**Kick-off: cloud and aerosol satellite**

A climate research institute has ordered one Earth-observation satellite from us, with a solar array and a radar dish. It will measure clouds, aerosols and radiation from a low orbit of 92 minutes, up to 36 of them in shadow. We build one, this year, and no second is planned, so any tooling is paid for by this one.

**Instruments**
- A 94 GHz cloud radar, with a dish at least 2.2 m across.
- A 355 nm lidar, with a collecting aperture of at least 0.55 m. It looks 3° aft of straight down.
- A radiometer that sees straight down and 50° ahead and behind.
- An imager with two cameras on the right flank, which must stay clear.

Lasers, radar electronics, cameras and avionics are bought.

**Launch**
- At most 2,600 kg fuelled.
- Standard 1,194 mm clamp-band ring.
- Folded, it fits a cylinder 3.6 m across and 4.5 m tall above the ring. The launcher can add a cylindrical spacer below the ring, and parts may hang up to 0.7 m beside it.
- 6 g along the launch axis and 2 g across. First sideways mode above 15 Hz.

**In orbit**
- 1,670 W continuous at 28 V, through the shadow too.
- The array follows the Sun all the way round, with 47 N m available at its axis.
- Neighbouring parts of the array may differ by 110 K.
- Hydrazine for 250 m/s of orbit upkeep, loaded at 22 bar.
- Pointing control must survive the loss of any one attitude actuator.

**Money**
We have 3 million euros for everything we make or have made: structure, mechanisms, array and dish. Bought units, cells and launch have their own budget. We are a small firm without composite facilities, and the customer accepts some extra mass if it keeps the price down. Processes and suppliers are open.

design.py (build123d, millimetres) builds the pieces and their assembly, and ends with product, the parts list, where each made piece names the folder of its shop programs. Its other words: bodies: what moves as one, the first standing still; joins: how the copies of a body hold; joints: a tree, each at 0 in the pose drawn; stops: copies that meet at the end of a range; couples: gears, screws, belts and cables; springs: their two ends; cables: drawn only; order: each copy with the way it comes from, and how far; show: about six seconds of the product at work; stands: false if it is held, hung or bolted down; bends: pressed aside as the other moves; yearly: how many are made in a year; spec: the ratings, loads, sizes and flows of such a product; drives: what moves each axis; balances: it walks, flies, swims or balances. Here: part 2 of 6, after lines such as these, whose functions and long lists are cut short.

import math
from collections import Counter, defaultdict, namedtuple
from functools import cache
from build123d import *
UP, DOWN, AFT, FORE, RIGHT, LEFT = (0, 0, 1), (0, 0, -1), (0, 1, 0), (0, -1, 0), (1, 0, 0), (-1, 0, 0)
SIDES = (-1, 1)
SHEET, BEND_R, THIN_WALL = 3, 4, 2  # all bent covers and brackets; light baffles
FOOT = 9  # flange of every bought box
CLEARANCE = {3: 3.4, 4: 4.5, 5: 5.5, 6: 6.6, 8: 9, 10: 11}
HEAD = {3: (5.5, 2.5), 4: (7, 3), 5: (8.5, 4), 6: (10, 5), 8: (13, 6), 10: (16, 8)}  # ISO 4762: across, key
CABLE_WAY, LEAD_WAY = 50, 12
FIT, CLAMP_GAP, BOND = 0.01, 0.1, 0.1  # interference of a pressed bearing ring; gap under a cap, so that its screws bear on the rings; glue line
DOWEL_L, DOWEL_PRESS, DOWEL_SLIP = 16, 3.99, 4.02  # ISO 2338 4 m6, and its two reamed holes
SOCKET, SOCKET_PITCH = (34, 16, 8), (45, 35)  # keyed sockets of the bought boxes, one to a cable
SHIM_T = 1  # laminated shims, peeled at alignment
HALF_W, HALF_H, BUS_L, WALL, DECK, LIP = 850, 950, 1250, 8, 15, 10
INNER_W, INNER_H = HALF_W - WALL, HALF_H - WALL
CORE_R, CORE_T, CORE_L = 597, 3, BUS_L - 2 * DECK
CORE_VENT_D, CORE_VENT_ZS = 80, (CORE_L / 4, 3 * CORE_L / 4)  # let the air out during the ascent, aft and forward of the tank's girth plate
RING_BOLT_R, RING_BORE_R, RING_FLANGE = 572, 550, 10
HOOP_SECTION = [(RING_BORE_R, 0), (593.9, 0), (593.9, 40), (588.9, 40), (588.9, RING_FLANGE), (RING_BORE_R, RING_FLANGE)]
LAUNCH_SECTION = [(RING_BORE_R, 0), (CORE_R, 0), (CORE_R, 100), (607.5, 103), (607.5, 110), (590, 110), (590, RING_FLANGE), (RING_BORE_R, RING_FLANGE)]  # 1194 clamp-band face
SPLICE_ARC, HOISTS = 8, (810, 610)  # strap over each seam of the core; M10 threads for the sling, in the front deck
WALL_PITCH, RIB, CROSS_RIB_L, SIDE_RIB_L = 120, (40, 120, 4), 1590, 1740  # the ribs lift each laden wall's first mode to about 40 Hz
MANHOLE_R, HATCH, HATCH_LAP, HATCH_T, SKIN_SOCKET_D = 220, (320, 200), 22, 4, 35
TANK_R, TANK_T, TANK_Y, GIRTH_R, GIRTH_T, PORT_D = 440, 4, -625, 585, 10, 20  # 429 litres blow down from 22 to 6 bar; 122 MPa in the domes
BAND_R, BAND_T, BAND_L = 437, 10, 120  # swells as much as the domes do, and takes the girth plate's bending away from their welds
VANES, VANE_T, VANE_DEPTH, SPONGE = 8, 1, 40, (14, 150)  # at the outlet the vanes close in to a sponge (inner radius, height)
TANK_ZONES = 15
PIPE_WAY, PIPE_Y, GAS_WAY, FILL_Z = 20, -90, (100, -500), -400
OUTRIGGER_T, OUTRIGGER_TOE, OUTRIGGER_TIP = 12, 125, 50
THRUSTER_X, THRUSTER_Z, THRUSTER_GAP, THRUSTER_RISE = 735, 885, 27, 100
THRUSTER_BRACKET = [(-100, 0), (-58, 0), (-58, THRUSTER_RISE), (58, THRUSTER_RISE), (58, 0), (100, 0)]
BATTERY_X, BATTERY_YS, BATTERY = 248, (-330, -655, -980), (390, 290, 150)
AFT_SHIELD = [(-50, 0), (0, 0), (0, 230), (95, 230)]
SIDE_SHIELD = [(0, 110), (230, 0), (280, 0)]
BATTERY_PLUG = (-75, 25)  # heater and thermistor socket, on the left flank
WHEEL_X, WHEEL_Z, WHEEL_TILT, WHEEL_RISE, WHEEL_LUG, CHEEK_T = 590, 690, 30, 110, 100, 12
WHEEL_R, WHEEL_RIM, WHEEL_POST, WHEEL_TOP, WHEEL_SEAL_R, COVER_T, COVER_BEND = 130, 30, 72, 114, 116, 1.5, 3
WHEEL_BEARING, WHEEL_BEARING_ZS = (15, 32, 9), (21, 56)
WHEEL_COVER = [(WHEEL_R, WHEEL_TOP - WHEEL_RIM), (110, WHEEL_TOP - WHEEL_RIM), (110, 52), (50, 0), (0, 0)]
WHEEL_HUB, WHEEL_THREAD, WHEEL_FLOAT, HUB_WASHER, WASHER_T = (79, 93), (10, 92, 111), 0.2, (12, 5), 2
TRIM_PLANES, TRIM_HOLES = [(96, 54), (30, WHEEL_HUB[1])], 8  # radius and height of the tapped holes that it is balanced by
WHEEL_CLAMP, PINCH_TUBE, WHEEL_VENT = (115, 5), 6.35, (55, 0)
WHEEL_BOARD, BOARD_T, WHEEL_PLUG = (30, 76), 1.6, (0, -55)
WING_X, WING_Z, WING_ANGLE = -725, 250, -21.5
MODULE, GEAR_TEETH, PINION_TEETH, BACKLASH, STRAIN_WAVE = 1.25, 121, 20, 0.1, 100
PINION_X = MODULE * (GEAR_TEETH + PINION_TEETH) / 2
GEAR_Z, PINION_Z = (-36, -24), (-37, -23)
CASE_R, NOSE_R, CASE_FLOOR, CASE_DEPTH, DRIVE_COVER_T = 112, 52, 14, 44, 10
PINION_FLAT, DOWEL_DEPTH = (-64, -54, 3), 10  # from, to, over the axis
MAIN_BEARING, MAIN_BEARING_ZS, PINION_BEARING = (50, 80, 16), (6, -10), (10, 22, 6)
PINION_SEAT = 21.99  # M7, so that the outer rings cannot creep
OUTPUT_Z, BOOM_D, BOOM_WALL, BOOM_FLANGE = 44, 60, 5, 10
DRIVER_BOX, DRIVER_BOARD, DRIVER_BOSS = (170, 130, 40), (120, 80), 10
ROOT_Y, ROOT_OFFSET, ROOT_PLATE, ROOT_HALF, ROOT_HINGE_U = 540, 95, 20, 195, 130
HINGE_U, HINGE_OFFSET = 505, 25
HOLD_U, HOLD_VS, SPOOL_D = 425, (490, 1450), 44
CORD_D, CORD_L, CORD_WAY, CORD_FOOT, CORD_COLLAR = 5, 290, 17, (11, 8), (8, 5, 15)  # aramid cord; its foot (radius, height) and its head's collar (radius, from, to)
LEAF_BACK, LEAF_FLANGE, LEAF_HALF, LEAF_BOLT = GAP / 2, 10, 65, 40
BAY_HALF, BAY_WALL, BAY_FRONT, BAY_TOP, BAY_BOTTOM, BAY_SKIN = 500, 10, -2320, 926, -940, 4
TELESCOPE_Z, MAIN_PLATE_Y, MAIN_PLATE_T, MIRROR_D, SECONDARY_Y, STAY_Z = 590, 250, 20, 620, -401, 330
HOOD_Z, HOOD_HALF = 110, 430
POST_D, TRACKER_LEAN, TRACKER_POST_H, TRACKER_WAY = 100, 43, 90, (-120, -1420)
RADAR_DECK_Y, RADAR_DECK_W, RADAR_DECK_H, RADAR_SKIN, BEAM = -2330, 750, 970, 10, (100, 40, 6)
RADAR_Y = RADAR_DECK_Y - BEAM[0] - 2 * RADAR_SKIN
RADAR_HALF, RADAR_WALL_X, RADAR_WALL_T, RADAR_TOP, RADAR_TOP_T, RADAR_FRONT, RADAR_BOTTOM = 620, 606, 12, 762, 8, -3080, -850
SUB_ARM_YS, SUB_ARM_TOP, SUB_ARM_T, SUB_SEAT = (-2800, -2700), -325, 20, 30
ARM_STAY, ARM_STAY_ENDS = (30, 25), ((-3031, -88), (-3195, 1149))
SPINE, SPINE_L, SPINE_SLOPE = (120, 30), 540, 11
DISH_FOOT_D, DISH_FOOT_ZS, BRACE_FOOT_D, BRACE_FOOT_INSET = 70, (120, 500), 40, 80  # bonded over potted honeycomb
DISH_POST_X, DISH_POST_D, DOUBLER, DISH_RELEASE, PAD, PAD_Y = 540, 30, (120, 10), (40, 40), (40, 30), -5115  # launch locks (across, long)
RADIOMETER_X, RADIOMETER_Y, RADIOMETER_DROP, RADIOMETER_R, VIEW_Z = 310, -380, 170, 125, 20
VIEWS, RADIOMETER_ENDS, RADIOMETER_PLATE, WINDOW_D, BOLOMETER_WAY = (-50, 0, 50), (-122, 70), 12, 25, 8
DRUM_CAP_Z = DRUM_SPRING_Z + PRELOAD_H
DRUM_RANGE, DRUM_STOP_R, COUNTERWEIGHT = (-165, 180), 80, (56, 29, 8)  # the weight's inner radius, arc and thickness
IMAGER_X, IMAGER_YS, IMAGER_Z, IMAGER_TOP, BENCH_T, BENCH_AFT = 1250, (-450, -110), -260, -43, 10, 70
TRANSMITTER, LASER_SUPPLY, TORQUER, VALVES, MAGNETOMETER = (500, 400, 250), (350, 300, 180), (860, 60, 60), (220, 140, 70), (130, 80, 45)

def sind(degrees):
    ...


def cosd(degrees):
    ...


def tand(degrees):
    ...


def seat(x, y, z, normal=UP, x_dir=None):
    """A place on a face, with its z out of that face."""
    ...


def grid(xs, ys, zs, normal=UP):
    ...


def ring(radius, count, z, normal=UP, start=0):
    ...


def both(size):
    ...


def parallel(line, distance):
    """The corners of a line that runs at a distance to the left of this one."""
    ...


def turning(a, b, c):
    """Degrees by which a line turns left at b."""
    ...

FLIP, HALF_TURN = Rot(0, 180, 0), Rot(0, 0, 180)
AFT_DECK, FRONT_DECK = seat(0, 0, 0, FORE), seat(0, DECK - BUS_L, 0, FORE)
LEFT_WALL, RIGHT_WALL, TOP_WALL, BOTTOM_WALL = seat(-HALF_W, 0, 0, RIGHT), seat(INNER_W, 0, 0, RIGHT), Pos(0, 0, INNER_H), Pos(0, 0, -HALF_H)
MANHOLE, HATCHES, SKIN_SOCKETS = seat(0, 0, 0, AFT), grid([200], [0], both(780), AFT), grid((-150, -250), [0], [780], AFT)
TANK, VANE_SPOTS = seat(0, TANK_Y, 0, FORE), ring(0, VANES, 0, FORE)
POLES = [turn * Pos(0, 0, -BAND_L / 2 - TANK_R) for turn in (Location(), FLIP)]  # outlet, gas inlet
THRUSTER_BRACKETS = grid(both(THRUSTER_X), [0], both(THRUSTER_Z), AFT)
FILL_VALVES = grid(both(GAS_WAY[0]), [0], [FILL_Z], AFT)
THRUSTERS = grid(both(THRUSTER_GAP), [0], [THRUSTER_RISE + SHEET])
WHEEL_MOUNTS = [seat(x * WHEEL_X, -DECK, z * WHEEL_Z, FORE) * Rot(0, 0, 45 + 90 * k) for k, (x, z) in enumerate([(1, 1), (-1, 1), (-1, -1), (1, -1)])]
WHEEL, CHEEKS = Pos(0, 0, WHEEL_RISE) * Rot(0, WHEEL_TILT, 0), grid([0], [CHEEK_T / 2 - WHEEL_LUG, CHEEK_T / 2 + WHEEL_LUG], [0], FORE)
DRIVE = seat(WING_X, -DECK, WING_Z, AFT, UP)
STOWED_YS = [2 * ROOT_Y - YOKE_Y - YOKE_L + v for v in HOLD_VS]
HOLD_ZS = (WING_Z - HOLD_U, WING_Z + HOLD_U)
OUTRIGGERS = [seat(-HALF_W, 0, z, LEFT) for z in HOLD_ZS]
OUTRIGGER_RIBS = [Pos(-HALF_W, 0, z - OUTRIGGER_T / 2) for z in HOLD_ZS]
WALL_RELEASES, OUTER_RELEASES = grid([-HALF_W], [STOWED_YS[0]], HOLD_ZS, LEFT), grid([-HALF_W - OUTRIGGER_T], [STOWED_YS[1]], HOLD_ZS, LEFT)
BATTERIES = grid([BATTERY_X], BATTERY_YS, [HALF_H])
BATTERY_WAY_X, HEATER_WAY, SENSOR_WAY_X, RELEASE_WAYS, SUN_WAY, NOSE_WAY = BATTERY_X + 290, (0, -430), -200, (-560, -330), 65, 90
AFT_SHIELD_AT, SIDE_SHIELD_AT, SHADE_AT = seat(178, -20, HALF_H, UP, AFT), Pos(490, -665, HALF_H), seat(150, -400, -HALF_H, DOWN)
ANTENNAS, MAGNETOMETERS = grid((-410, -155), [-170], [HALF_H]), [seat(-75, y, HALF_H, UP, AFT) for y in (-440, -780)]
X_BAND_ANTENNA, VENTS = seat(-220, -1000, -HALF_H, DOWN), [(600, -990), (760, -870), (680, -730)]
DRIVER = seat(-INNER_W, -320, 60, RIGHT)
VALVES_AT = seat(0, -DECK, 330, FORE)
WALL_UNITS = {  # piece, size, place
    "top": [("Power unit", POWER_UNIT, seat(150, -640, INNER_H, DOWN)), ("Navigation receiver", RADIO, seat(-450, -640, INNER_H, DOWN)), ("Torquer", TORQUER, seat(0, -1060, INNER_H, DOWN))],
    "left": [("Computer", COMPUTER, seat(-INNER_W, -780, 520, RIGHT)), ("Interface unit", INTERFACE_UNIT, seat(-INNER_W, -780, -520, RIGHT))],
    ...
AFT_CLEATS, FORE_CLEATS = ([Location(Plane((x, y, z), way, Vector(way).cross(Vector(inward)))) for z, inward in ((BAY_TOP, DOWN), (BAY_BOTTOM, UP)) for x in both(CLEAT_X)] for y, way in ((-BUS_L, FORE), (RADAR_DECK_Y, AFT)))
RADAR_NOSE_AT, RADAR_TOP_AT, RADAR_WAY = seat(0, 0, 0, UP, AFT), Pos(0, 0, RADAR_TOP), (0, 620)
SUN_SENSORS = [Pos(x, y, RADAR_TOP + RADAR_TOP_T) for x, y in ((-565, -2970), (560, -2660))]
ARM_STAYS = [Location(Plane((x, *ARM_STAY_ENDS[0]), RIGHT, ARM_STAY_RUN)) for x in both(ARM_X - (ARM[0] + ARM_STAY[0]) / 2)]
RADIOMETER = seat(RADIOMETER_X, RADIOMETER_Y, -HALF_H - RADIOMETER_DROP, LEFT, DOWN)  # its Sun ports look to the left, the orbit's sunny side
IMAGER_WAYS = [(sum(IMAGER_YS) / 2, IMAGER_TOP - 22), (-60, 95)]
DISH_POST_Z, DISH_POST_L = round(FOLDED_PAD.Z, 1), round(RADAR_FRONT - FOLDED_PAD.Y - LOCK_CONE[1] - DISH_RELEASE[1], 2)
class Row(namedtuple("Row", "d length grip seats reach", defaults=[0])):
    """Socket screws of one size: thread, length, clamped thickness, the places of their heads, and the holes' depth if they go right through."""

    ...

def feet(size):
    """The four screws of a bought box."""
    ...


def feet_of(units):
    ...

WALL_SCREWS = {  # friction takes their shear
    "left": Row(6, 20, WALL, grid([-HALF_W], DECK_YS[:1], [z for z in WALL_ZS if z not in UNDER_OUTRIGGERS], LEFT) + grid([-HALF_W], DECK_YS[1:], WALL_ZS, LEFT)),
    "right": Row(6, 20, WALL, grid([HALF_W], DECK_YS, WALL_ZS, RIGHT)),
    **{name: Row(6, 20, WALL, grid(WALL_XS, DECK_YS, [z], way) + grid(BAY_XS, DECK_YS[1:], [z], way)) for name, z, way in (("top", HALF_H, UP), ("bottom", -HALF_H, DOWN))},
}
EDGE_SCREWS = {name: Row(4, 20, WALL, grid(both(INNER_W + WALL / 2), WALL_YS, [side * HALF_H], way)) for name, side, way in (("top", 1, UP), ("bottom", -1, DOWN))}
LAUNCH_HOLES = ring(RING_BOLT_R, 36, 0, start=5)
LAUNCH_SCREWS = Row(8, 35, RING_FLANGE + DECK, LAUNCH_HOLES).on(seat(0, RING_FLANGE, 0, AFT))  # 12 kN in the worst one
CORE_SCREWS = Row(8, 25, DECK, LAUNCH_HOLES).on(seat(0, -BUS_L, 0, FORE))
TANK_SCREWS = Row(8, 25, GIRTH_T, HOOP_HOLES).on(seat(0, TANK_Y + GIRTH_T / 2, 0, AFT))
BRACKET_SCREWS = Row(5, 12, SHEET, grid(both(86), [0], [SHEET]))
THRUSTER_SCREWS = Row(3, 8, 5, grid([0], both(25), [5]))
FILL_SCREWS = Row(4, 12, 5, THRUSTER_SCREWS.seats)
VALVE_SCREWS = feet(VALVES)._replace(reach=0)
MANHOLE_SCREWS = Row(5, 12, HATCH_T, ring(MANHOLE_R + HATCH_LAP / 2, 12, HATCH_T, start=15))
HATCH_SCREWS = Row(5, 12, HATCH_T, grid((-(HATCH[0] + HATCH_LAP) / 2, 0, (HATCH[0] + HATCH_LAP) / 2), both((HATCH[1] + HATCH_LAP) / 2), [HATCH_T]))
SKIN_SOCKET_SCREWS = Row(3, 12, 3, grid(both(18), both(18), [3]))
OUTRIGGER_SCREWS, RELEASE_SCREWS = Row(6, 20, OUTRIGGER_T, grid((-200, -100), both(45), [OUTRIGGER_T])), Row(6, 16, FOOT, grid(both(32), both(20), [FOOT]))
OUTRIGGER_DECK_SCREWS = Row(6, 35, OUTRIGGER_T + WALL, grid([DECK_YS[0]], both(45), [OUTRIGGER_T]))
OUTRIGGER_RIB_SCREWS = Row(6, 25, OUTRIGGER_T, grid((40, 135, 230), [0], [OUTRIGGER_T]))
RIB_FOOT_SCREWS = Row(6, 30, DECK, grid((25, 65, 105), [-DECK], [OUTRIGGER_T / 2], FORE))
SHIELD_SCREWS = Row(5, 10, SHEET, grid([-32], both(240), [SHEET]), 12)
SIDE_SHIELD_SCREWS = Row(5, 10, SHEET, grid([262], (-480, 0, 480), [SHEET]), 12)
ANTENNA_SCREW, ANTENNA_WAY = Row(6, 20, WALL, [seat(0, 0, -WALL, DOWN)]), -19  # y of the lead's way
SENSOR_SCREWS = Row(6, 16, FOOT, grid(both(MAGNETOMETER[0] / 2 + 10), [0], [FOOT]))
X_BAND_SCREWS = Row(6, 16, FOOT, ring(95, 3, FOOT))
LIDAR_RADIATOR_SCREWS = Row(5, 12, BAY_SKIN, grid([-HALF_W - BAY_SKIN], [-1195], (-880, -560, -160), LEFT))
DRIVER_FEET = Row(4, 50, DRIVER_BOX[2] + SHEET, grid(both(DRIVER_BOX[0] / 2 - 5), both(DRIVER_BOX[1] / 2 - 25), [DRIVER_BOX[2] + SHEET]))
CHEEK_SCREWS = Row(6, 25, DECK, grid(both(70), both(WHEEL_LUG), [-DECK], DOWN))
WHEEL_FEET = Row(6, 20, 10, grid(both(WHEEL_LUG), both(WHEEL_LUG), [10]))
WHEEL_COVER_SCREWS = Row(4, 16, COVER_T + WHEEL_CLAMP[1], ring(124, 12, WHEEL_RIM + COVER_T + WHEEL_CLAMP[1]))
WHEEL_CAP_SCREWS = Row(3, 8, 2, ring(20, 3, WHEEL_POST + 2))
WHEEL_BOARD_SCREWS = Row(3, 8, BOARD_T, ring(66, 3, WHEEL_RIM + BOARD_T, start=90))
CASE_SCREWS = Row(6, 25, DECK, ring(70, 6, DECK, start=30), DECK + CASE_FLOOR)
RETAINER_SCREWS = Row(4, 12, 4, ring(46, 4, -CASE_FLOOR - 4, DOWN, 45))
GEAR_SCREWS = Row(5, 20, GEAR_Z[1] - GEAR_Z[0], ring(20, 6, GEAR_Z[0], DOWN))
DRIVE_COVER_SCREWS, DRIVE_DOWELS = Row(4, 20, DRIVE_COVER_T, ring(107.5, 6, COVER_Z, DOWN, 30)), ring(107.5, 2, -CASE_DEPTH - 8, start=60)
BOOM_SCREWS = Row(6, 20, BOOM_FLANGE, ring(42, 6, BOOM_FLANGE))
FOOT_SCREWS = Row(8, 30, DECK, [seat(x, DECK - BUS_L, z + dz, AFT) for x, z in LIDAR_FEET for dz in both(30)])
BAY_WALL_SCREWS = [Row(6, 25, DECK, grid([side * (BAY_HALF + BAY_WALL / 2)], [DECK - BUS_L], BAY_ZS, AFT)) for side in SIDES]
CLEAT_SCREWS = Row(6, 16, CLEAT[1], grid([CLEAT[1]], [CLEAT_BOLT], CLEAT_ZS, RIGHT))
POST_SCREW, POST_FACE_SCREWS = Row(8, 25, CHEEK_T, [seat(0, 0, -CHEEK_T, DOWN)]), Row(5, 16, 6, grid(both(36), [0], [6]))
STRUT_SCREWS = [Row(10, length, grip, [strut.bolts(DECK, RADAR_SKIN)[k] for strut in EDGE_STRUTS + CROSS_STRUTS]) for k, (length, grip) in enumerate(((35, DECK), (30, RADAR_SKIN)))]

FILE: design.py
ARM_STAY_SCREWS = [Row(10, 40, ARM_STAY[0] + WASHER_T, [at * seat(side * ARM_STAY[0] / 2, 0, 0, way)], 44) for at, side, way in zip(ARM_STAYS, SIDES, (LEFT, RIGHT))]
SUB_SCREWS = Row(6, 40, SUB_SEAT, grid(both(50), [0], [-SUB_SEAT], DOWN))
SUB_LUG_YS = (SUB_ARM_YS[0] + 15, SUB_ARM_YS[1] - 15)
SUB_ARM_SCREWS = Row(6, 35, SUB_ARM_T, grid([-SUB_ARM_T / 2], SUB_LUG_YS, [SUB_ARM_TOP - 15], LEFT))
SPINE_SCREWS = Row(8, 45, SPINE[1] + SHIM_T, grid([0], [SPINE[1] / 2], DISH_FOOT_ZS, AFT))
MAST_SCREWS = Row(5, 12, 6, POST_FACE_SCREWS.seats)
MAST_POST_SCREW = Row(8, 20, BEAM[2], [seat(0, 0, -BEAM[2], DOWN)])
# of the radiometer and the imager
RADIOMETER_FEET = [Row(6, 20, WALL, grid([-RADIOMETER_DROP - WALL], both(90), [z + RADIOMETER_PLATE / 2], LEFT)) for z in RADIOMETER_ENDS]
RADIOMETER_COVER_SCREWS = Row(4, 12, SHEET, [seat(-90, side * (RADIOMETER_R + SHEET), z + RADIOMETER_PLATE / 2, way) for z in RADIOMETER_ENDS for side, way in zip(SIDES, (FORE, AFT))])
DRUM_POST_SCREWS = Row(5, 20, RADIOMETER_PLATE, ring(52, 3, RADIOMETER_ENDS[0], DOWN))
DRUM_CAP_SCREWS = Row(3, 8, 3, ring(19.5, 3, DRUM_CAP_Z + 3))
BLOCK_SCREWS = Row(5, 20, RADIOMETER_PLATE, ring(38, 4, RADIOMETER_ENDS[1] + RADIOMETER_PLATE)[1:])
SUN_BAFFLE_AT = Pos(0, 0, RADIOMETER_ENDS[1] + RADIOMETER_PLATE)
SUN_BAFFLE_SCREWS = Row(4, 12, SHEET, grid([107], both(25), [SHEET]), 15)
BOLOMETERS = [Rot(0, 0, view) * seat(30, 0, RADIOMETER_ENDS[1]) for view in VIEWS]  # each at its mirror's focus
IMAGER_CHEEK_YS = (IMAGER_YS[0] + CHEEK_T / 2, IMAGER_YS[1] - CHEEK_T / 2)
IMAGER_FEET = Row(6, 20, WALL, grid([INNER_W], IMAGER_CHEEK_YS, (-225, -80), LEFT))
BENCH_SCREWS = Row(6, 20, BENCH_T, grid((920, 1180), IMAGER_CHEEK_YS, [IMAGER_Z - BENCH_T], DOWN))
IMAGER_COVER_SCREWS = Row(4, 12, SHEET, grid((920, 1180), IMAGER_CHEEK_YS, [IMAGER_TOP + SHEET]))
IMAGER_BAFFLE_SCREWS = Row(5, 12, SHEET, grid([935], (-60, 20), [IMAGER_Z + SHEET]))

# Dowels: each place lies on the joint's face, with its z out of the piece that the dowel is pressed into
PRIMARY_DOWELS, ARM_DOWELS = ring(271, 3, 0, start=90)[1:], grid([0], [MAIN_PLATE_Y], (114, 185), FORE)
POST_DOWELS = grid([0], both(36), [0])
SUB_DOWELS, SUB_ARM_DOWELS = grid(both(25), [0], [0]), grid([SUB_ARM_T / 2], SUB_LUG_YS, [SUB_ARM_TOP - 40], LEFT)
DRUM_STOP = Rot(0, 0, DRUM_RANGE[1] + 7.5) * seat(DRUM_STOP_R, 0, RADIOMETER_ENDS[1], DOWN)  # the shutter's lug meets it just past each end of the range

# Ways for cables and pipes (diameter, wall, the places of their grommets' flanges)
Way = namedtuple("Way", "d wall seats")
THRUSTER_WAYS = {side: Way(PIPE_WAY, DECK, grid(both(THRUSTER_X), [-DECK], [side * THRUSTER_Z], FORE)) for side in SIDES}
FRONT_WAY, CORE_WAY = Way(CABLE_WAY, DECK, [seat(0, DECK - BUS_L, 890, AFT)]), Way(PIPE_WAY, CORE_T, [seat(0, CORE_R, -PIPE_Y - DECK, AFT)])
GIRTH_WAY = Way(LEAD_WAY, GIRTH_T, [TANK.inverse() * seat(GAS_WAY[0], TANK_Y + GIRTH_T / 2, GAS_WAY[1], AFT)])
WALL_WAYS = {
    "left": [Way(LEAD_WAY, WALL, grid([-INNER_W], RELEASE_WAYS, HOLD_ZS, RIGHT))],
    "right": [Way(PIPE_WAY, WALL, [seat(INNER_W, y, z, LEFT) for y, z in IMAGER_WAYS])],
    "top": [Way(CABLE_WAY, WALL, grid([BATTERY_WAY_X], BATTERY_YS, [INNER_H], DOWN)), Way(PIPE_WAY, WALL, [seat(SENSOR_WAY_X, at.position.Y, INNER_H, DOWN) for at in MAGNETOMETERS]),
            Way(LEAD_WAY, WALL, [at * seat(0, ANTENNA_WAY, -WALL, DOWN) for at in ANTENNAS]), Way(PIPE_WAY, WALL, [seat(*HEATER_WAY, INNER_H, DOWN)])],
    "bottom": [Way(CABLE_WAY, WALL, [Pos(*tuple(X_BAND_ANTENNA.position)[:2], -INNER_H), *grid((RADIOMETER_X - 130, RADIOMETER_X + 150), [RADIOMETER_Y], [-INNER_H])])],
}
ROOF_WAY = Way(CABLE_WAY, BAY_SKIN, [Pos(*TRACKER_WAY, BAY_TOP + BAY_SKIN)])
HEAT_PIPE_WAY = Way(PIPE_WAY, BAY_WALL, [seat(-BAY_HALF, -1300, 560, RIGHT)])
HOOD_WAY = Way(CABLE_WAY, SHEET, [seat(*TRACKER_WAY, BAY_TOP + BAY_SKIN + HOOD_Z, DOWN)])
RADAR_DECK_WAYS = [Way(CABLE_WAY, RADAR_SKIN, [seat(RADAR_WAY[0], y, RADAR_WAY[1], way)]) for y, way in ((RADAR_DECK_Y, AFT), (RADAR_Y, FORE))]
SUN_WAYS = Way(LEAD_WAY, RADAR_TOP_T, [seat(at.position.X - side * SUN_WAY, at.position.Y, RADAR_TOP, DOWN) for side, at in zip(SIDES, SUN_SENSORS)])
NOSE_WAYS = Way(LEAD_WAY, SHEET, grid(both(DISH_POST_X - NOSE_WAY), [RADAR_FRONT + SHEET], [DISH_POST_Z], AFT))
DRIVER_WAYS = Way(LEAD_WAY, 10, [seat(side * DRIVER_BOX[0] / 2, 0, 22, way) for side, way in zip(SIDES, (LEFT, RIGHT))])
BOOM_WAY = Way(36, ROOT_PLATE, [seat(0, ROOT_Y - LEAF_BACK, 0, AFT)])
MECHANISM_WAYS = [Way(d, RADIOMETER_PLATE, [seat(x, 0, RADIOMETER_ENDS[0], DOWN)]) for d, x in ((CABLE_WAY, 0), (14, -88))]
BOLOMETER_WAYS = Way(14, RADIOMETER_PLATE, [spot * Pos(0, 0, RADIOMETER_PLATE) for spot in BOLOMETERS])


# Features that many pieces share
def hole(d, depth, *seats):
    with Locations(*seats):
        Cylinder(d / 2, depth, align=(Align.CENTER, Align.CENTER, Align.MAX), mode=Mode.SUBTRACT)


def drill(*rows, at=Location()):
    """The holes of these screws in the piece that stands at `at`: clearance through what is clamped, then the thread."""
    for row in rows:
        seats = row.on(at.inverse()).seats
        hole(CLEARANCE[row.d], row.grip, *seats)
        hole(row.d, row.depth(), *seats)


def ream(*dowels, at=Location()):
    """Both holes of each dowel: tight below its place, a slip fit above."""
    seats = [at.inverse() * spot for spot in dowels]
    hole(DOWEL_PRESS, DOWEL_L / 2, *seats)
    hole(DOWEL_SLIP, DOWEL_L / 2 + 1, *[spot * FLIP for spot in seats])


def pierce(*ways, at=Location()):
    for way in ways:
        hole(way.d, way.wall, *[at.inverse() * spot for spot in way.seats])


def span(x0, x1, y0, y1, radius=0, mode=Mode.ADD):
    """A rectangle between two x and two y."""
    with Locations(((x0 + x1) / 2, (y0 + y1) / 2)):
        if radius:
            RectangleRounded(abs(x1 - x0), abs(y1 - y0), radius, mode=mode)
        else:
            Rectangle(abs(x1 - x0), abs(y1 - y0), mode=mode)


def block(x0, x1, y0, y1, z0, z1, mode=Mode.ADD):
    with Locations((x0, y0, z0)):
        Box(x1 - x0, y1 - y0, z1 - z0, align=Align.MIN, mode=mode)


def openings(d, *spots):
    with Locations(*spots):
        Circle(d / 2, mode=Mode.SUBTRACT)


def corners_at(sketch, *spots):
    return [v for v in sketch.vertices() if any(math.dist((v.X, v.Y), spot) < 0.01 for spot in spots)]


def mirrored(half):
    """A whole outline from its right half."""
    return [*half, *[(-x, y) for x, y in reversed(half)]]


def section(*corners, lead_in=0.5):
    """Half section (r, z) of a turned piece, anticlockwise; its outer square corners are chamfered."""
    outer = [b for a, b, c in zip(corners[-1:] + corners, corners, corners[1:] + corners[:1]) if b[0] and turning(a, b, c) > 80 and min(math.dist(a, b), math.dist(b, c)) > 2.5 * lead_in]
    with BuildSketch(Plane.XZ) as half:
        Polygon(*corners, align=None)
        if lead_in and outer:
            chamfer(corners_at(half, *outer), lead_in)
    return half.sketch


def sleeve(r0, r1, z0, z1, lead_in=0):
    return section((r0, z0), (r1, z0), (r1, z1), (r0, z1), lead_in=lead_in)


def folded(line, thickness=SHEET, radius=BEND_R):
    """Section (x, z) of a bent sheet that lies to the left of the line."""
    other = parallel(line, thickness)
    with BuildSketch(Plane.XZ) as strip:
        Polygon(*line, *reversed(other), align=None)
        for k in range(1, len(line) - 1):
            inner, outer = (other[k], line[k]) if turning(*line[k - 1:k + 2]) > 0 else (line[k], other[k])
            fillet(corners_at(strip, inner), radius)
            fillet(corners_at(strip, outer), radius + thickness)
    return strip.sketch


def teeth(count, z):
    """Outline of a 20 degree involute gear, with a tooth on +x."""
    pitch_r = MODULE * count / 2
    base_r, root_r, tip_r = pitch_r * cosd(20), pitch_r - 1.25 * MODULE, pitch_r + MODULE
    involute = lambda r: math.tan(math.acos(base_r / r)) - math.acos(base_r / r)
    half = lambda r: (math.pi * MODULE / 2 - BACKLASH) / (2 * pitch_r) + involute(pitch_r) - involute(max(r, base_r))
    polar = lambda r, a: (r * math.cos(a), r * math.sin(a))
    foot_r = max(root_r, base_r)
    with BuildSketch() as tooth:
        with BuildLine():
            for side in SIDES:
                ThreePointArc(*[polar(r, side * half(r)) for r in (foot_r, pitch_r, tip_r)])
            ThreePointArc(*[polar(tip_r, a) for a in (-half(tip_r), 0, half(tip_r))])
            Polyline(*[polar(r, side * half(foot_r)) for r, side in ((foot_r, -1), (root_r - 1, -1), (root_r - 1, 1), (foot_r, 1))])
        make_face()
    with BuildSketch(Plane.XY.offset(z)) as gear:
        Circle(root_r)
        with PolarLocations(0, count):
            add(tooth.sketch)
    return gear.sketch


def mitre(z, degrees, keep):
    """Saws the end at z off at a slant."""
    split(bisect_by=Plane((0, 0, z), z_dir=(-sind(degrees), 0, cosd(degrees))), keep=keep)


def box_section(w, h, wall):
    with BuildSketch() as tube:
        Rectangle(w, h)
        Rectangle(w - 2 * wall, h - 2 * wall, mode=Mode.SUBTRACT)
    return tube.sketch


def socket_on(size, k):
    """The kth socket on top of a box; they are set from the middle outward."""
    outward = lambda n: (n + 1) // 2 * (-1) ** n
    row, column = divmod(k, (size[0] - SOCKET[0]) // (2 * SOCKET_PITCH[0]) * 2 + 1)
    return Pos(outward(column) * SOCKET_PITCH[0], outward(row) * SOCKET_PITCH[1], size[2] + SOCKET[2])


def housing(size, sockets=1, screws=None):
    """Case of a bought box on its flange."""
    length, width, height = size
    block(-length / 2 - 20, length / 2 + 20, -width / 2, width / 2, 0, FOOT)
    block(-length / 2, length / 2, -width / 2, width / 2, FOOT, height)
    for k in range(sockets):
        with Locations(socket_on(size, k)):
            Box(*SOCKET, align=(Align.CENTER, Align.CENTER, Align.MAX))
    drill(screws or feet(size))


# Platform structure. Decks are halved to fit the laser
def aft_deck(side):
    with BuildPart() as deck:
        with BuildSketch():
            span(-INNER_W, INNER_W, 0, side * INNER_H)
            openings(PIPE_WAY, *[(at.position.X, FILL_Z) for at in FILL_VALVES])
            openings(2 * NOSE_R + 0.6, (WING_X, WING_Z))
            openings(2 * MANHOLE_R, (0, 0))
            openings(SKIN_SOCKET_D, *[(at.position.X, at.position.Z) for at in SKIN_SOCKETS])
            with Locations(*[(at.position.X, at.position.Z) for at in HATCHES]):
                RectangleRounded(*HATCH, 30, mode=Mode.SUBTRACT)
        extrude(amount=DECK)
        drill(*WALL_SCREWS.values(), LAUNCH_SCREWS, CASE_SCREWS.on(DRIVE), CHEEK_SCREWS.on(*WHEEL_MOUNTS), BRACKET_SCREWS.on(*THRUSTER_BRACKETS), VALVE_SCREWS.on(VALVES_AT), FILL_SCREWS.on(*FILL_VALVES),
              MANHOLE_SCREWS.on(MANHOLE), HATCH_SCREWS.on(*HATCHES), SKIN_SOCKET_SCREWS.on(*SKIN_SOCKETS), OUTRIGGER_DECK_SCREWS.on(*OUTRIGGERS), RIB_FOOT_SCREWS.on(*OUTRIGGER_RIBS), at=AFT_DECK)
        pierce(THRUSTER_WAYS[side], at=AFT_DECK)
    return deck.part


def make_upper_aft_deck():
    return aft_deck(1)


def make_lower_aft_deck():
    return aft_deck(-1)


def make_manhole_cover():
    """The propellant lines are joined and leak-tested through the opening under it."""
    with BuildPart() as cover:
        with BuildSketch():
            Circle(MANHOLE_R + HATCH_LAP)
        extrude(amount=HATCH_T)
        drill(MANHOLE_SCREWS)
    return cover.part


def make_harness_hatch():
    """Lets an arm in, to mate the plugs between the closed walls."""
    with BuildPart() as cover:
        with BuildSketch():
            RectangleRounded(*[size + 2 * HATCH_LAP for size in HATCH], 10)
        extrude(amount=HATCH_T)
        drill(HATCH_SCREWS)
    return cover.part


def make_skin_socket():
    """Wall receptacle with the flange of MIL-DTL-38999. The arming plug is screwed on one; the umbilical pulls off the other as the launcher lets go."""
    with BuildPart() as socket:
        revolve(section((0, -25), (SKIN_SOCKET_D / 2 - 0.3, -25), (SKIN_SOCKET_D / 2 - 0.3, 0), (18, 0), (18, 22), (0, 22), lead_in=0), Axis.Z)
        block(-23, 23, -23, 23, 0, SKIN_SOCKET_SCREWS.grip)
        drill(SKIN_SOCKET_SCREWS)
    return socket.part


def make_arming_plug():
    with BuildPart() as cap:
        revolve(section((18, 8), (22, 8), (22, 32), (16, 45), (0, 45), (0, 22), (18, 22), lead_in=0), Axis.Z)
    return cap.part


def front_deck(side):
    with BuildPart() as deck:
        with BuildSketch():
            span(-INNER_W, INNER_W, 0, side * INNER_H)
        extrude(amount=DECK)
        drill(*WALL_SCREWS.values(), CORE_SCREWS, FOOT_SCREWS, *BAY_WALL_SCREWS, STRUT_SCREWS[0], CLEAT_SCREWS.on(*AFT_CLEATS), at=FRONT_DECK)
        hole(10, DECK, *grid(both(HOISTS[0]), both(HOISTS[1]), [DECK]))
        pierce(FRONT_WAY, at=FRONT_DECK)
    return deck.part


def make_upper_front_deck():
    return front_deck(1)


def make_lower_front_deck():
    return front_deck(-1)


def make_left_wall():
    with BuildPart() as wall:
        with BuildSketch():
            span(-BUS_L - LIP, LIP, -INNER_H, INNER_H)
        extrude(amount=WALL)
        drill(WALL_SCREWS["left"], *EDGE_SCREWS.values(), *feet_of(WALL_UNITS["left"]), DRIVER_FEET.on(DRIVER), OUTRIGGER_SCREWS.on(*OUTRIGGERS), OUTRIGGER_DECK_SCREWS.on(*OUTRIGGERS),
              RELEASE_SCREWS.on(*WALL_RELEASES), LIDAR_RADIATOR_SCREWS, at=LEFT_WALL)
        pierce(*WALL_WAYS["left"], at=LEFT_WALL)
    return wall.part


def make_right_wall():
    with BuildPart() as wall:
        with BuildSketch():
            span(-BUS_L - LIP, LIP, -INNER_H, INNER_H)
        extrude(amount=WALL)
        drill(WALL_SCREWS["right"], *EDGE_SCREWS.values(), *feet_of(WALL_UNITS["right"]), IMAGER_FEET, at=RIGHT_WALL)
        pierce(*WALL_WAYS["right"], at=RIGHT_WALL)
    return wall.part


def make_top_wall():
    with BuildPart() as wall:
        with BuildSketch():
            span(-HALF_W, HALF_W, -BUS_L - LIP, LIP)
        extrude(amount=WALL)
        drill(WALL_SCREWS["top"], EDGE_SCREWS["top"], *feet_of(WALL_UNITS["top"]), feet(BATTERY).on(*BATTERIES), SHIELD_SCREWS.on(AFT_SHIELD_AT),
              SIDE_SHIELD_SCREWS.on(SIDE_SHIELD_AT), ANTENNA_SCREW.on(*ANTENNAS), SENSOR_SCREWS.on(*MAGNETOMETERS), at=TOP_WALL)
        pierce(*WALL_WAYS["top"], at=TOP_WALL)
    return wall.part


def make_bottom_wall():
    with BuildPart() as wall:
        with BuildSketch():
            span(-HALF_W, HALF_W, -BUS_L - LIP, LIP)
            openings(70, *VENTS)
        extrude(amount=WALL)
        drill(WALL_SCREWS["bottom"], EDGE_SCREWS["bottom"], *feet_of(WALL_UNITS["bottom"]), *[row.on(RADIOMETER) for row in RADIOMETER_FEET], X_BAND_SCREWS.on(X_BAND_ANTENNA), SHIELD_SCREWS.on(SHADE_AT), at=BOTTOM_WALL)
        pierce(*WALL_WAYS["bottom"], at=BOTTOM_WALL)
    return wall.part


def box_tube(size, length):
    with BuildPart() as tube:
        extrude(box_section(*size), length / 2, both=True)
    return tube.part


def make_cross_rib():
    return box_tube(RIB, CROSS_RIB_L)


def make_side_rib():
    return box_tube(RIB, SIDE_RIB_L)


def make_core_shell():
    """Half of the tube that carries the launch loads from the ring to the front deck."""
    with BuildPart() as shell:
        revolve(sleeve(CORE_R - CORE_T, CORE_R, 0, CORE_L), Axis.Z, 180)
        pierce(CORE_WAY._replace(wall=2 * CORE_T))
        hole(CORE_VENT_D, 2 * CORE_T, *grid([0], [CORE_R], CORE_VENT_ZS, AFT))
    return shell.part


def make_core_splice():
    """Bonded over a seam, it closes the tube for shear."""
    with BuildPart() as strap:
        revolve(sleeve(CORE_R + BOND, CORE_R + BOND + CORE_T, 0, CORE_L), Axis.Z, SPLICE_ARC)
    return strap.part


def make_core_hoop():
    with BuildPart() as hoop:
        revolve(section(*HOOP_SECTION, lead_in=0), Axis.Z)
        hole(8, RING_FLANGE, *[Pos(0, 0, RING_FLANGE) * spot for spot in LAUNCH_HOLES])
    return hoop.part


def make_launch_ring():
    """The satellite's half of the bought separation system: one seamless forging, turned true to 0.1."""
    with BuildPart() as launch_ring:
        revolve(section(*LAUNCH_SECTION, lead_in=0), Axis.Z)
        drill(LAUNCH_SCREWS, at=seat(0, 0, 0, AFT))
    return launch_ring.part


def make_outrigger():
    """Carries a wing hold-down behind the aft deck. The stowed boom hangs 365 past the launch ring, so the adapter has a cylindrical spacer."""
    tip = STOWED_YS[1] + OUTRIGGER_TIP
    with BuildPart() as plate:
        with BuildSketch():
            Polygon((-230, -70), (0, -70), (tip, -35), (tip, 35), (0, 70), (-230, 70), align=None)
            fillet(vertices(), 10)
        extrude(amount=OUTRIGGER_T)
        drill(OUTRIGGER_SCREWS, OUTRIGGER_DECK_SCREWS, OUTRIGGER_RIB_SCREWS, RELEASE_SCREWS.on(Pos(STOWED_YS[1], 0, OUTRIGGER_T)))
    return plate.part


def make_outrigger_rib():
    """Props the outrigger on the aft deck; it is notched over the wall's lip."""
    tip = STOWED_YS[1] + OUTRIGGER_TIP
    with BuildPart() as gusset:
        with BuildSketch():
            Polygon((WALL + 1, 0), (OUTRIGGER_TOE, 0), (OUTRIGGER_TOE, 30), (20, tip), (0, tip), (0, LIP + 1), (WALL + 1, LIP + 1), align=None)
            fillet(vertices(), 2)
        extrude(amount=OUTRIGGER_T)
        drill(RIB_FOOT_SCREWS)
        drill(OUTRIGGER_RIB_SCREWS.on(OUTRIGGERS[0]), at=OUTRIGGER_RIBS[0])
    return gusset.part


def release(height):
    """Its thermal knives cut the cord just above the foot, which stays shut in under it."""
    (foot_r, foot_h), bore = CORD_FOOT, CORD_WAY / 2
    with BuildPart() as unit:
        block(-42, 42, -30, 30, 0, FOOT)
        revolve(section((bore, FOOT), (SPOOL_D / 2, FOOT), *cone(height), lead_in=0), Axis.Z)
        hole(CORD_WAY, FOOT, Pos(0, 0, FOOT))
        hole(2 * foot_r + 0.2, foot_h, seat(0, 0, 0, DOWN))
        drill(RELEASE_SCREWS)
    return unit.part


def make_short_release():
    return release(2 * ROOT_OFFSET - WING_X - HALF_W - HINGE_OFFSET)


def make_long_release():
    return release(2 * ROOT_OFFSET - WING_X - HALF_W - OUTRIGGER_T + HINGE_OFFSET)


# Propulsion
def dome_line(radius):
    """A quarter circle from the port to the girth, about the dome's centre."""
    first = math.degrees(math.asin(PORT_D / 2 / radius))
    return [(radius * sind(a), TANK_R - radius * cosd(a)) for a in (first, *[90 * k / TANK_ZONES for k in range(1, TANK_ZONES + 1)])]


def make_tank_dome():
    with BuildPart() as dome:
        revolve(section(*dome_line(TANK_R + TANK_T), *reversed(dome_line(TANK_R)), lead_in=0), Axis.Z)
    return dome.part


def make_tank_band():
    return plain_ring(BAND_R, BAND_R + BAND_T, 0, BAND_L)

def vane_plan(outlet):
    """A vane (r, z) on its dome. The liquid clings in its corners with the wall, and creeps along them to the outlet."""
    wall, inner = dome_line(TANK_R), dome_line(TANK_R - VANE_DEPTH)
    if outlet:
        corners = [*wall[1:], (BAND_R, TANK_R), (BAND_R, TANK_R + BAND_L - 1), (TANK_R - VANE_DEPTH, TANK_R + BAND_L - 1), *[(r, z) for r, z in reversed(inner) if z > SPONGE[1]], SPONGE, (SPONGE[0], 8)]
    else:
        corners = [*wall[5:], *reversed(inner[5:])]
    with BuildSketch() as plan:
        Polygon(*corners, align=None)
    return plan.sketch


def make_outlet_vane():
    with BuildPart() as vane:
        extrude(vane_plan(True), VANE_T / 2, both=True)
    return vane.part


def make_inlet_vane():
    """Stops short of the gas port."""
    with BuildPart() as vane:
        extrude(vane_plan(False), VANE_T / 2, both=True)
    return vane.part


def make_tank_girth():
    with BuildPart() as girth:
        with BuildSketch():
            Circle(GIRTH_R)
            openings(2 * (BAND_R + BAND_T + BOND), (0, 0))
        extrude(amount=GIRTH_T)
        drill(TANK_SCREWS, at=TANK * Pos(0, 0, -GIRTH_T / 2))
        pierce(GIRTH_WAY, at=Pos(0, 0, -GIRTH_T / 2))
    return girth.part


def make_tank_port():
    """Welded into a dome's pole; takes 6.35 mm propellant tube."""
    with BuildPart() as port:
        revolve(section((3.25, -2), (PORT_D / 2 - 0.3, -2), (PORT_D / 2 - 0.3, 0), (14, 0), (14, 4), (6, 4), (6, 25), (3.25, 25)), Axis.Z)
    return port.part


def make_propellant():
    radius = BAND_R - 5
    arc = lambda centre, angles: [(radius * sind(a), centre - radius * cosd(a)) for a in angles]
    wall = [*arc(-BAND_L / 2, range(9, 91, 9)), *arc(BAND_L / 2, (90, 99, 108))]
    with BuildPart() as liquid:
        revolve(section((0, -BAND_L / 2 - radius), *wall, (0, wall[-1][1]), lead_in=0), Axis.Z)
        slots = [extrude(offset(vane_plan(outlet), 1, kind=Kind.INTERSECTION, mode=Mode.PRIVATE), VANE_T, both=True, mode=Mode.PRIVATE) for outlet in (True, False)]
        for pole, slot in zip(POLES, slots):
            with Locations(*[pole * spot for spot in VANE_SPOTS]):
                add(slot, mode=Mode.SUBTRACT)
    return liquid.part


def make_thruster_bracket():
    with BuildPart() as bracket:
        extrude(folded(THRUSTER_BRACKET), 45, both=True)
        hole(PIPE_WAY + 1, SHEET, *THRUSTERS)
        drill(BRACKET_SCREWS, THRUSTER_SCREWS.on(*THRUSTERS))
    return bracket.part


def make_thruster():
    with BuildPart() as thruster:
        revolve(section((0, -50), (PIPE_WAY / 2, -50), (PIPE_WAY / 2, 0), (14, 0), (14, 30), (6, 36), (6, 60), (12, 64), (12, 95), (3, 104), (12, 127), (11, 127), (0, 106), lead_in=0), Axis.Z)
        block(-14, 14, -32, 32, 0, THRUSTER_SCREWS.grip)
        drill(THRUSTER_SCREWS)
    return thruster.part


def make_fill_valve():
    """With its sealing cap. One fills the hydrazine, the other the gas above it."""
    with BuildPart() as valve:
        revolve(section((0, -30), (PIPE_WAY / 2 - 0.3, -30), (PIPE_WAY / 2 - 0.3, 0), (8, 0), (8, 35), (11, 35), (11, 55), (0, 55), lead_in=0), Axis.Z)
        block(-14, 14, -32, 32, 0, FILL_SCREWS.grip)
        drill(FILL_SCREWS)
    return valve.part


def make_grommet(d, wall):
    with BuildPart() as bush:
        revolve(section((d / 2 - 1.5, -wall), (d / 2 - 0.05, -wall), (d / 2 - 0.05, 0), (d / 2 + 4, 0), (d / 2 + 4, 1.5), (d / 2 - 1.5, 1.5), lead_in=0), Axis.Z)
    return bush.part


# Bought boxes
def box(name):
    with BuildPart() as unit:
        housing(BOXES[name], max(PLUGGED[name].values()))
    return unit.part


def make_battery():
    with BuildPart() as battery:
        length, width, height = BATTERY
        block(-length / 2 - 20, length / 2 + 20, -width / 2, width / 2, 0, FOOT)
        block(-length / 2, length / 2, -width / 2, width / 2, FOOT, height)
        block(length / 2, length / 2 + 10, -30, 30, 40, 60)
        with Locations(seat(-length / 2, *BATTERY_PLUG, LEFT)):
            Box(*SOCKET, align=(Align.CENTER, Align.CENTER, Align.MIN))
        drill(feet(BATTERY))
    return battery.part


def make_magnetometer():
    with BuildPart() as sensor:
        housing(MAGNETOMETER, screws=SENSOR_SCREWS)
    return sensor.part


def make_torquer():
    with BuildPart() as rod:
        length, width, height = TORQUER
        with Locations((0, 0, height / 2 + 3)):
            Cylinder(25, length - 60, rotation=(0, 90, 0))
        for side in SIDES:
            block(side * (length / 2 - 20) - 20, side * (length / 2 - 20) + 20, -width / 2, width / 2, 0, height + 3)
            block(side * (length / 2 + 10) - 10, side * (length / 2 + 10) + 10, -width / 2, width / 2, 0, FOOT)
        drill(feet(TORQUER))
    return rod.part


def tiles(length, width):
    """A radiator of mirror tiles on its foil."""
    with BuildPart() as sheet:
        block(-length / 2, length / 2, -width / 2, width / 2, 0, 1)
    return sheet.part


def make_aft_shield():
    with BuildPart() as shield:
        extrude(folded(AFT_SHIELD), 308, both=True)
        drill(SHIELD_SCREWS)
    return shield.part


def make_side_shield():
    with BuildPart() as shield:
        extrude(folded(SIDE_SHIELD), 565, both=True)
        drill(SIDE_SHIELD_SCREWS)
    return shield.part


def make_antenna_cup():
    with BuildPart() as cup:
        revolve(section((0, 0), (30, 0), (30, 70), (82, 110), (82, 150), (76, 150), (76, 125), (12, 125), (12, 112), (0, 112)), Axis.Z)
        drill(ANTENNA_SCREW)
        hole(LEAD_WAY, 125, Pos(0, ANTENNA_WAY, 125))
    return cup.part


def make_navigation_antenna():
    with BuildPart() as antenna:
        revolve(section((0, -10), (11.9, -10), (11.9, 0), (26, 0), (26, 40), (20, 54), (8, 60), (0, 60), lead_in=0), Axis.Z)
    return antenna.part


def make_x_band_antenna():
    with BuildPart() as antenna:
        revolve(section((0, 0), (110, 0), (110, FOOT), (80, FOOT), (80, 90), (42, 200), (42, 260), (12, 300), (0, 300), lead_in=0), Axis.Z)
        drill(X_BAND_SCREWS)
    return antenna.part


# Reaction wheel
def make_wheel_cheek():
    with BuildPart() as cheek:
        with BuildSketch():
            Polygon((-110, 0), (110, 0), (110, WHEEL_RISE - 110 * tand(WHEEL_TILT)), (-110, WHEEL_RISE + 110 * tand(WHEEL_TILT)), align=None)
            fillet(vertices(), 3)
            openings(60, (-40, 66))
        extrude(amount=CHEEK_T)
        drill(CHEEK_SCREWS, WHEEL_FEET.on(WHEEL), at=CHEEKS[0])
    return cheek.part


def make_wheel_base():
    with BuildPart() as base:
        with BuildSketch() as plan:
            Circle(WHEEL_R)
            with PolarLocations(WHEEL_LUG * math.sqrt(2) - 14, 4, 45):
                SlotOverall(52, 24)
            fillet([v for v in plan.vertices() if abs(math.hypot(v.X, v.Y) - WHEEL_R) < 0.01 and abs(v.Y) > 1], 10.5)
        extrude(amount=10)
        with BuildSketch(Plane.XY.offset(10)):
            Circle(WHEEL_R)
        extrude(amount=WHEEL_RIM - 10)
        revolve(sleeve(27, 111, 6, WHEEL_RIM), Axis.Z, mode=Mode.SUBTRACT)
        revolve(section((0, WHEEL_RIM), (27, WHEEL_RIM), (27, 48), (24, 48), (24, WHEEL_POST), (0, WHEEL_POST), lead_in=0), Axis.Z)
        with Locations(*WHEEL_BOARD_SCREWS.on(Pos(0, 0, -BOARD_T)).seats):
            Cylinder(6, WHEEL_RIM - 6, align=(Align.CENTER, Align.CENTER, Align.MAX))
        revolve(sleeve(WHEEL_SEAL_R - 1.3, WHEEL_SEAL_R + 1.3, WHEEL_RIM - 1.6, WHEEL_RIM), Axis.Z, mode=Mode.SUBTRACT)
        hole(WHEEL_BEARING[1], WHEEL_POST - WHEEL_BEARING_ZS[0], Pos(0, 0, WHEEL_POST))
        hole(26, 3, Pos(0, 0, WHEEL_BEARING_ZS[0]))
        hole(16, 6, Pos(*WHEEL_PLUG, 6))
        hole(PINCH_TUBE + 0.1, 6, Pos(*WHEEL_VENT, 6))
        drill(WHEEL_FEET, WHEEL_COVER_SCREWS, WHEEL_CAP_SCREWS, WHEEL_BOARD_SCREWS)
    return base.part


def make_wheel_shaft():
    low, high = WHEEL_BEARING_ZS
    r, width, (thread, neck, top) = (WHEEL_BEARING[0] + FIT) / 2, WHEEL_BEARING[2], WHEEL_THREAD
    with BuildPart() as shaft:
        revolve(section((0, low), (r, low), (r, low + width), (9.5, low + width), (9.5, high), (r, high), (r, neck), (thread / 2, neck), (thread / 2, top), (0, top), lead_in=0.3), Axis.Z)
    return shaft.part


def make_bearing_spacer():
    """Lies on the floating outer ring, under the wave spring. At launch its collar meets the cap after 0.2 of travel."""
    ring_top, (inner, _, spring_seat, _) = WHEEL_BEARING_ZS[1] + WHEEL_BEARING[2], RINGS["Wave spring"]
    with BuildPart() as spacer:
        revolve(section((11, ring_top), (15.95, ring_top), (15.95, spring_seat), (inner - 0.2, spring_seat), (inner - 0.2, WHEEL_POST - WHEEL_FLOAT), (11, WHEEL_POST - WHEEL_FLOAT), lead_in=0.3), Axis.Z)
    return spacer.part


def make_hub_sleeve():
    """The nut clamps flywheel, sleeve and inner ring against the shaft's shoulder."""
    return plain_ring(7.515, 10, WHEEL_BEARING_ZS[1] + WHEEL_BEARING[2], WHEEL_HUB[0], 0.3)


def make_hub_washer():
    """Thick enough to carry the nut's 8 kN across the flywheel's bore."""
    return plain_ring(5.25, HUB_WASHER[0], 0, HUB_WASHER[1])


def make_flywheel():
    """A bell that carries the motor's magnets; a step under its windows passes 5 over the tachometers. 0.055 kg m2 store 25 N m s.
    The nut draws its hub onto the ground journal. Then it is spun in its own bearings, and set screws in two planes trim it to 5 g mm."""
    with BuildPart() as wheel:
        revolve(section((80, 10), (108, 10), (108, 54), (46, 54), (46, WHEEL_HUB[1]), (0, WHEEL_HUB[1]), (0, WHEEL_HUB[0]), (36, WHEEL_HUB[0]), (36, 66), (40, 66), (40, 48), (67, 48), (67, 42.5), (80, 42.5)), Axis.Z)
        with Locations((0, 0, WHEEL_HUB[1])):
            CounterSinkHole(WHEEL_BEARING[0] / 2, WHEEL_BEARING[0] / 2 + 0.5, WHEEL_HUB[1] - WHEEL_HUB[0], 90)
        hole(25, 11.5, *ring(63, 8, 54))
        hole(4, 10, *[spot for radius, z in TRIM_PLANES for spot in ring(radius, TRIM_HOLES, z)])
    return wheel.part


def make_wheel_cap():
    with BuildPart() as cap:
        with BuildSketch():
            Circle(24)
            openings(22, (0, 0))
        extrude(amount=2)
        drill(WHEEL_CAP_SCREWS, at=Pos(0, 0, WHEEL_POST))
    return cap.part


def make_wheel_cover():
    with BuildPart() as cover:
        revolve(folded(WHEEL_COVER, COVER_T, COVER_BEND), Axis.Z)
        drill(WHEEL_COVER_SCREWS, at=seat(0, 0, WHEEL_TOP, DOWN))
    return cover.part


def make_cover_clamp():
    """Holds the cover's thin flange down on the O-ring."""
    with BuildPart() as clamp:
        with BuildSketch():
            Circle(WHEEL_R)
            openings(2 * WHEEL_CLAMP[0], (0, 0))
        extrude(amount=WHEEL_CLAMP[1])
        drill(WHEEL_COVER_SCREWS, at=Pos(0, 0, WHEEL_RIM + COVER_T))
    return clamp.part


def make_pinch_tube():
    """The case is pumped down through it to 0.1 bar of nitrogen, 420 N on the cover in orbit, and it is pinched shut."""
    with BuildPart() as tube:
        revolve(section((0, -25), (1, -25), (PINCH_TUBE / 2, -18), (PINCH_TUBE / 2, 6), (2.4, 6), (2.4, -17), (0, -17), lead_in=0), Axis.Z)
    return tube.part


def make_wheel_board():
    with BuildPart() as board:
        with BuildSketch():
            Circle(WHEEL_BOARD[1])
            openings(2 * WHEEL_BOARD[0], (0, 0))
            openings(10, WHEEL_PLUG)
            openings(3.2, *[tuple(spot.position)[:2] for spot in WHEEL_BOARD_SCREWS.seats])
        extrude(amount=BOARD_T)
    return board.part


def hermetic_socket(d):
    """For a hole of this diameter."""
    r = d / 2
    with BuildPart() as socket:
        revolve(section((0, -14), (r, -14), (r, -3), (r + 4, -3), (r + 4, 0), (r - BOND, 0), (r - BOND, 9), (0, 9), lead_in=0), Axis.Z)
    return socket.part


def make_wheel_seal():
    with BuildPart() as seal:
        Torus(WHEEL_SEAL_R, 1)
    return seal.part


def make_wheel_nut():
    with BuildPart() as nut:
        with BuildSketch():
            RegularPolygon(8, 6, major_radius=False)
        extrude(amount=8.4)
        revolve(section((0, 8.4), (7.5, 8.4), (6.4, 11.4), (0, 11.4), lead_in=0), Axis.Z)
        hole(WHEEL_THREAD[0], 11.4, Pos(0, 0, 11.4))
    return nut.part


def plain_ring(r0, r1, z0, z1, lead_in=0):
    """A length of tube, or a bought ring: stator, magnet ring, code disc, wave spring or lens."""
    with BuildPart() as part:
        revolve(sleeve(r0, r1, z0, z1, lead_in), Axis.Z)
    return part.part


def inner_ring(bore, outside, width):
    return plain_ring(bore / 2, bore / 2 + 0.16 * (outside - bore), 0, width, 0.3)


def outer_ring(bore, outside, width):
    return plain_ring(bore / 2 + 0.16 * (outside - bore) + 0.3, outside / 2, 0, width, 0.3)


def race(bearing, grown):
    """Section of the balls in a preloaded bearing, which carry the wave spring's preload from ring to ring. They stand as one ring"""
    bore, outside, width = bearing
    with BuildSketch(Plane.XZ) as ball:
        with Locations(((bore + outside) / 4, width / 2)):
            Circle(round((outside - bore) / 7, 1) + grown)
    return ball.sketch


def preloaded_inner_ring(bearing):
    with BuildPart() as inner:
        add(inner_ring(*bearing))
        revolve(race(bearing, 0.04), Axis.Z, mode=Mode.SUBTRACT)
    return inner.part


def preloaded_outer_ring(bearing):
    with BuildPart() as outer:
        add(outer_ring(*bearing))
        revolve(race(bearing, 0), Axis.Z)
    return outer.part


@cache
def make_screw(d, length):
    across, key = HEAD[d]
    with BuildPart() as screw:
        revolve(section((0, -length), (d / 2, -length), (d / 2, 0), (across / 2, 0), (across / 2, 0.9 * d), (across / 2 - 0.1 * d, d), (0, d), lead_in=0), Axis.Z)
        with BuildSketch(Plane.XY.offset(d)):
            RegularPolygon(key / 2, 6, major_radius=False)
        extrude(amount=-0.55 * d, mode=Mode.SUBTRACT)
    return screw.part


# Wing drive
def make_drive_case():
    seat_r = MAIN_BEARING[1] / 2
    with BuildPart() as case:
        revolve(section((103, -CASE_DEPTH), (CASE_R, -CASE_DEPTH), (CASE_R, 0), (NOSE_R, 0), (NOSE_R, 30), (36, 30), (36, 22), (seat_r, 22), (seat_r, -CASE_FLOOR), (103, -CASE_FLOOR)), Axis.Z)
        hole(PINION_SEAT, PINION_BEARING[2], seat(PINION_X, 0, -CASE_FLOOR, DOWN))
        hole(16, PINION_BEARING[2] + 2, seat(PINION_X, 0, -CASE_FLOOR, DOWN))
        hole(4, DOWEL_DEPTH, *[Pos(0, 0, 18) * spot for spot in DRIVE_DOWELS])
        drill(CASE_SCREWS, RETAINER_SCREWS, DRIVE_COVER_SCREWS)
    return case.part


def make_bearing_retainer():
    with BuildPart() as retainer:
        revolve(section((36, -CASE_FLOOR - 4), (NOSE_R, -CASE_FLOOR - 4), (NOSE_R, -CASE_FLOOR - CLAMP_GAP), (39.9, -CASE_FLOOR - CLAMP_GAP), (39.9, -10), (36, -10)), Axis.Z)
        drill(RETAINER_SCREWS)
    return retainer.part


def make_drive_shaft():
    r, end = (MAIN_BEARING[0] + FIT) / 2, GEAR_Z[1] + CLAMP_GAP
    with BuildPart() as shaft:
        revolve(section((15, end), (r, end), (r, 22), (29.5, 22), (29.5, OUTPUT_Z - 10), (50, OUTPUT_Z - 10), (50, OUTPUT_Z), (15, OUTPUT_Z)), Axis.Z)
        drill(GEAR_SCREWS, BOOM_SCREWS.on(Pos(0, 0, OUTPUT_Z)))
    return shaft.part


def make_drive_gear():
    """Its hub pilots on the shaft and preloads the bearing pair."""
    with BuildPart() as gear:
        revolve(section((15, GEAR_Z[0]), (78, GEAR_Z[0]), (78, GEAR_Z[1]), (29.5, GEAR_Z[1]), (29.5, -10), (25.02, -10), (25.02, GEAR_Z[1]), (15, GEAR_Z[1])), Axis.Z)
        hole(22, GEAR_Z[1] - GEAR_Z[0], *ring(52, 6, GEAR_Z[1]))
        drill(GEAR_SCREWS)
        extrude(teeth(GEAR_TEETH, GEAR_Z[0]), -GEAR_Z[0], mode=Mode.INTERSECT)
    return gear.part
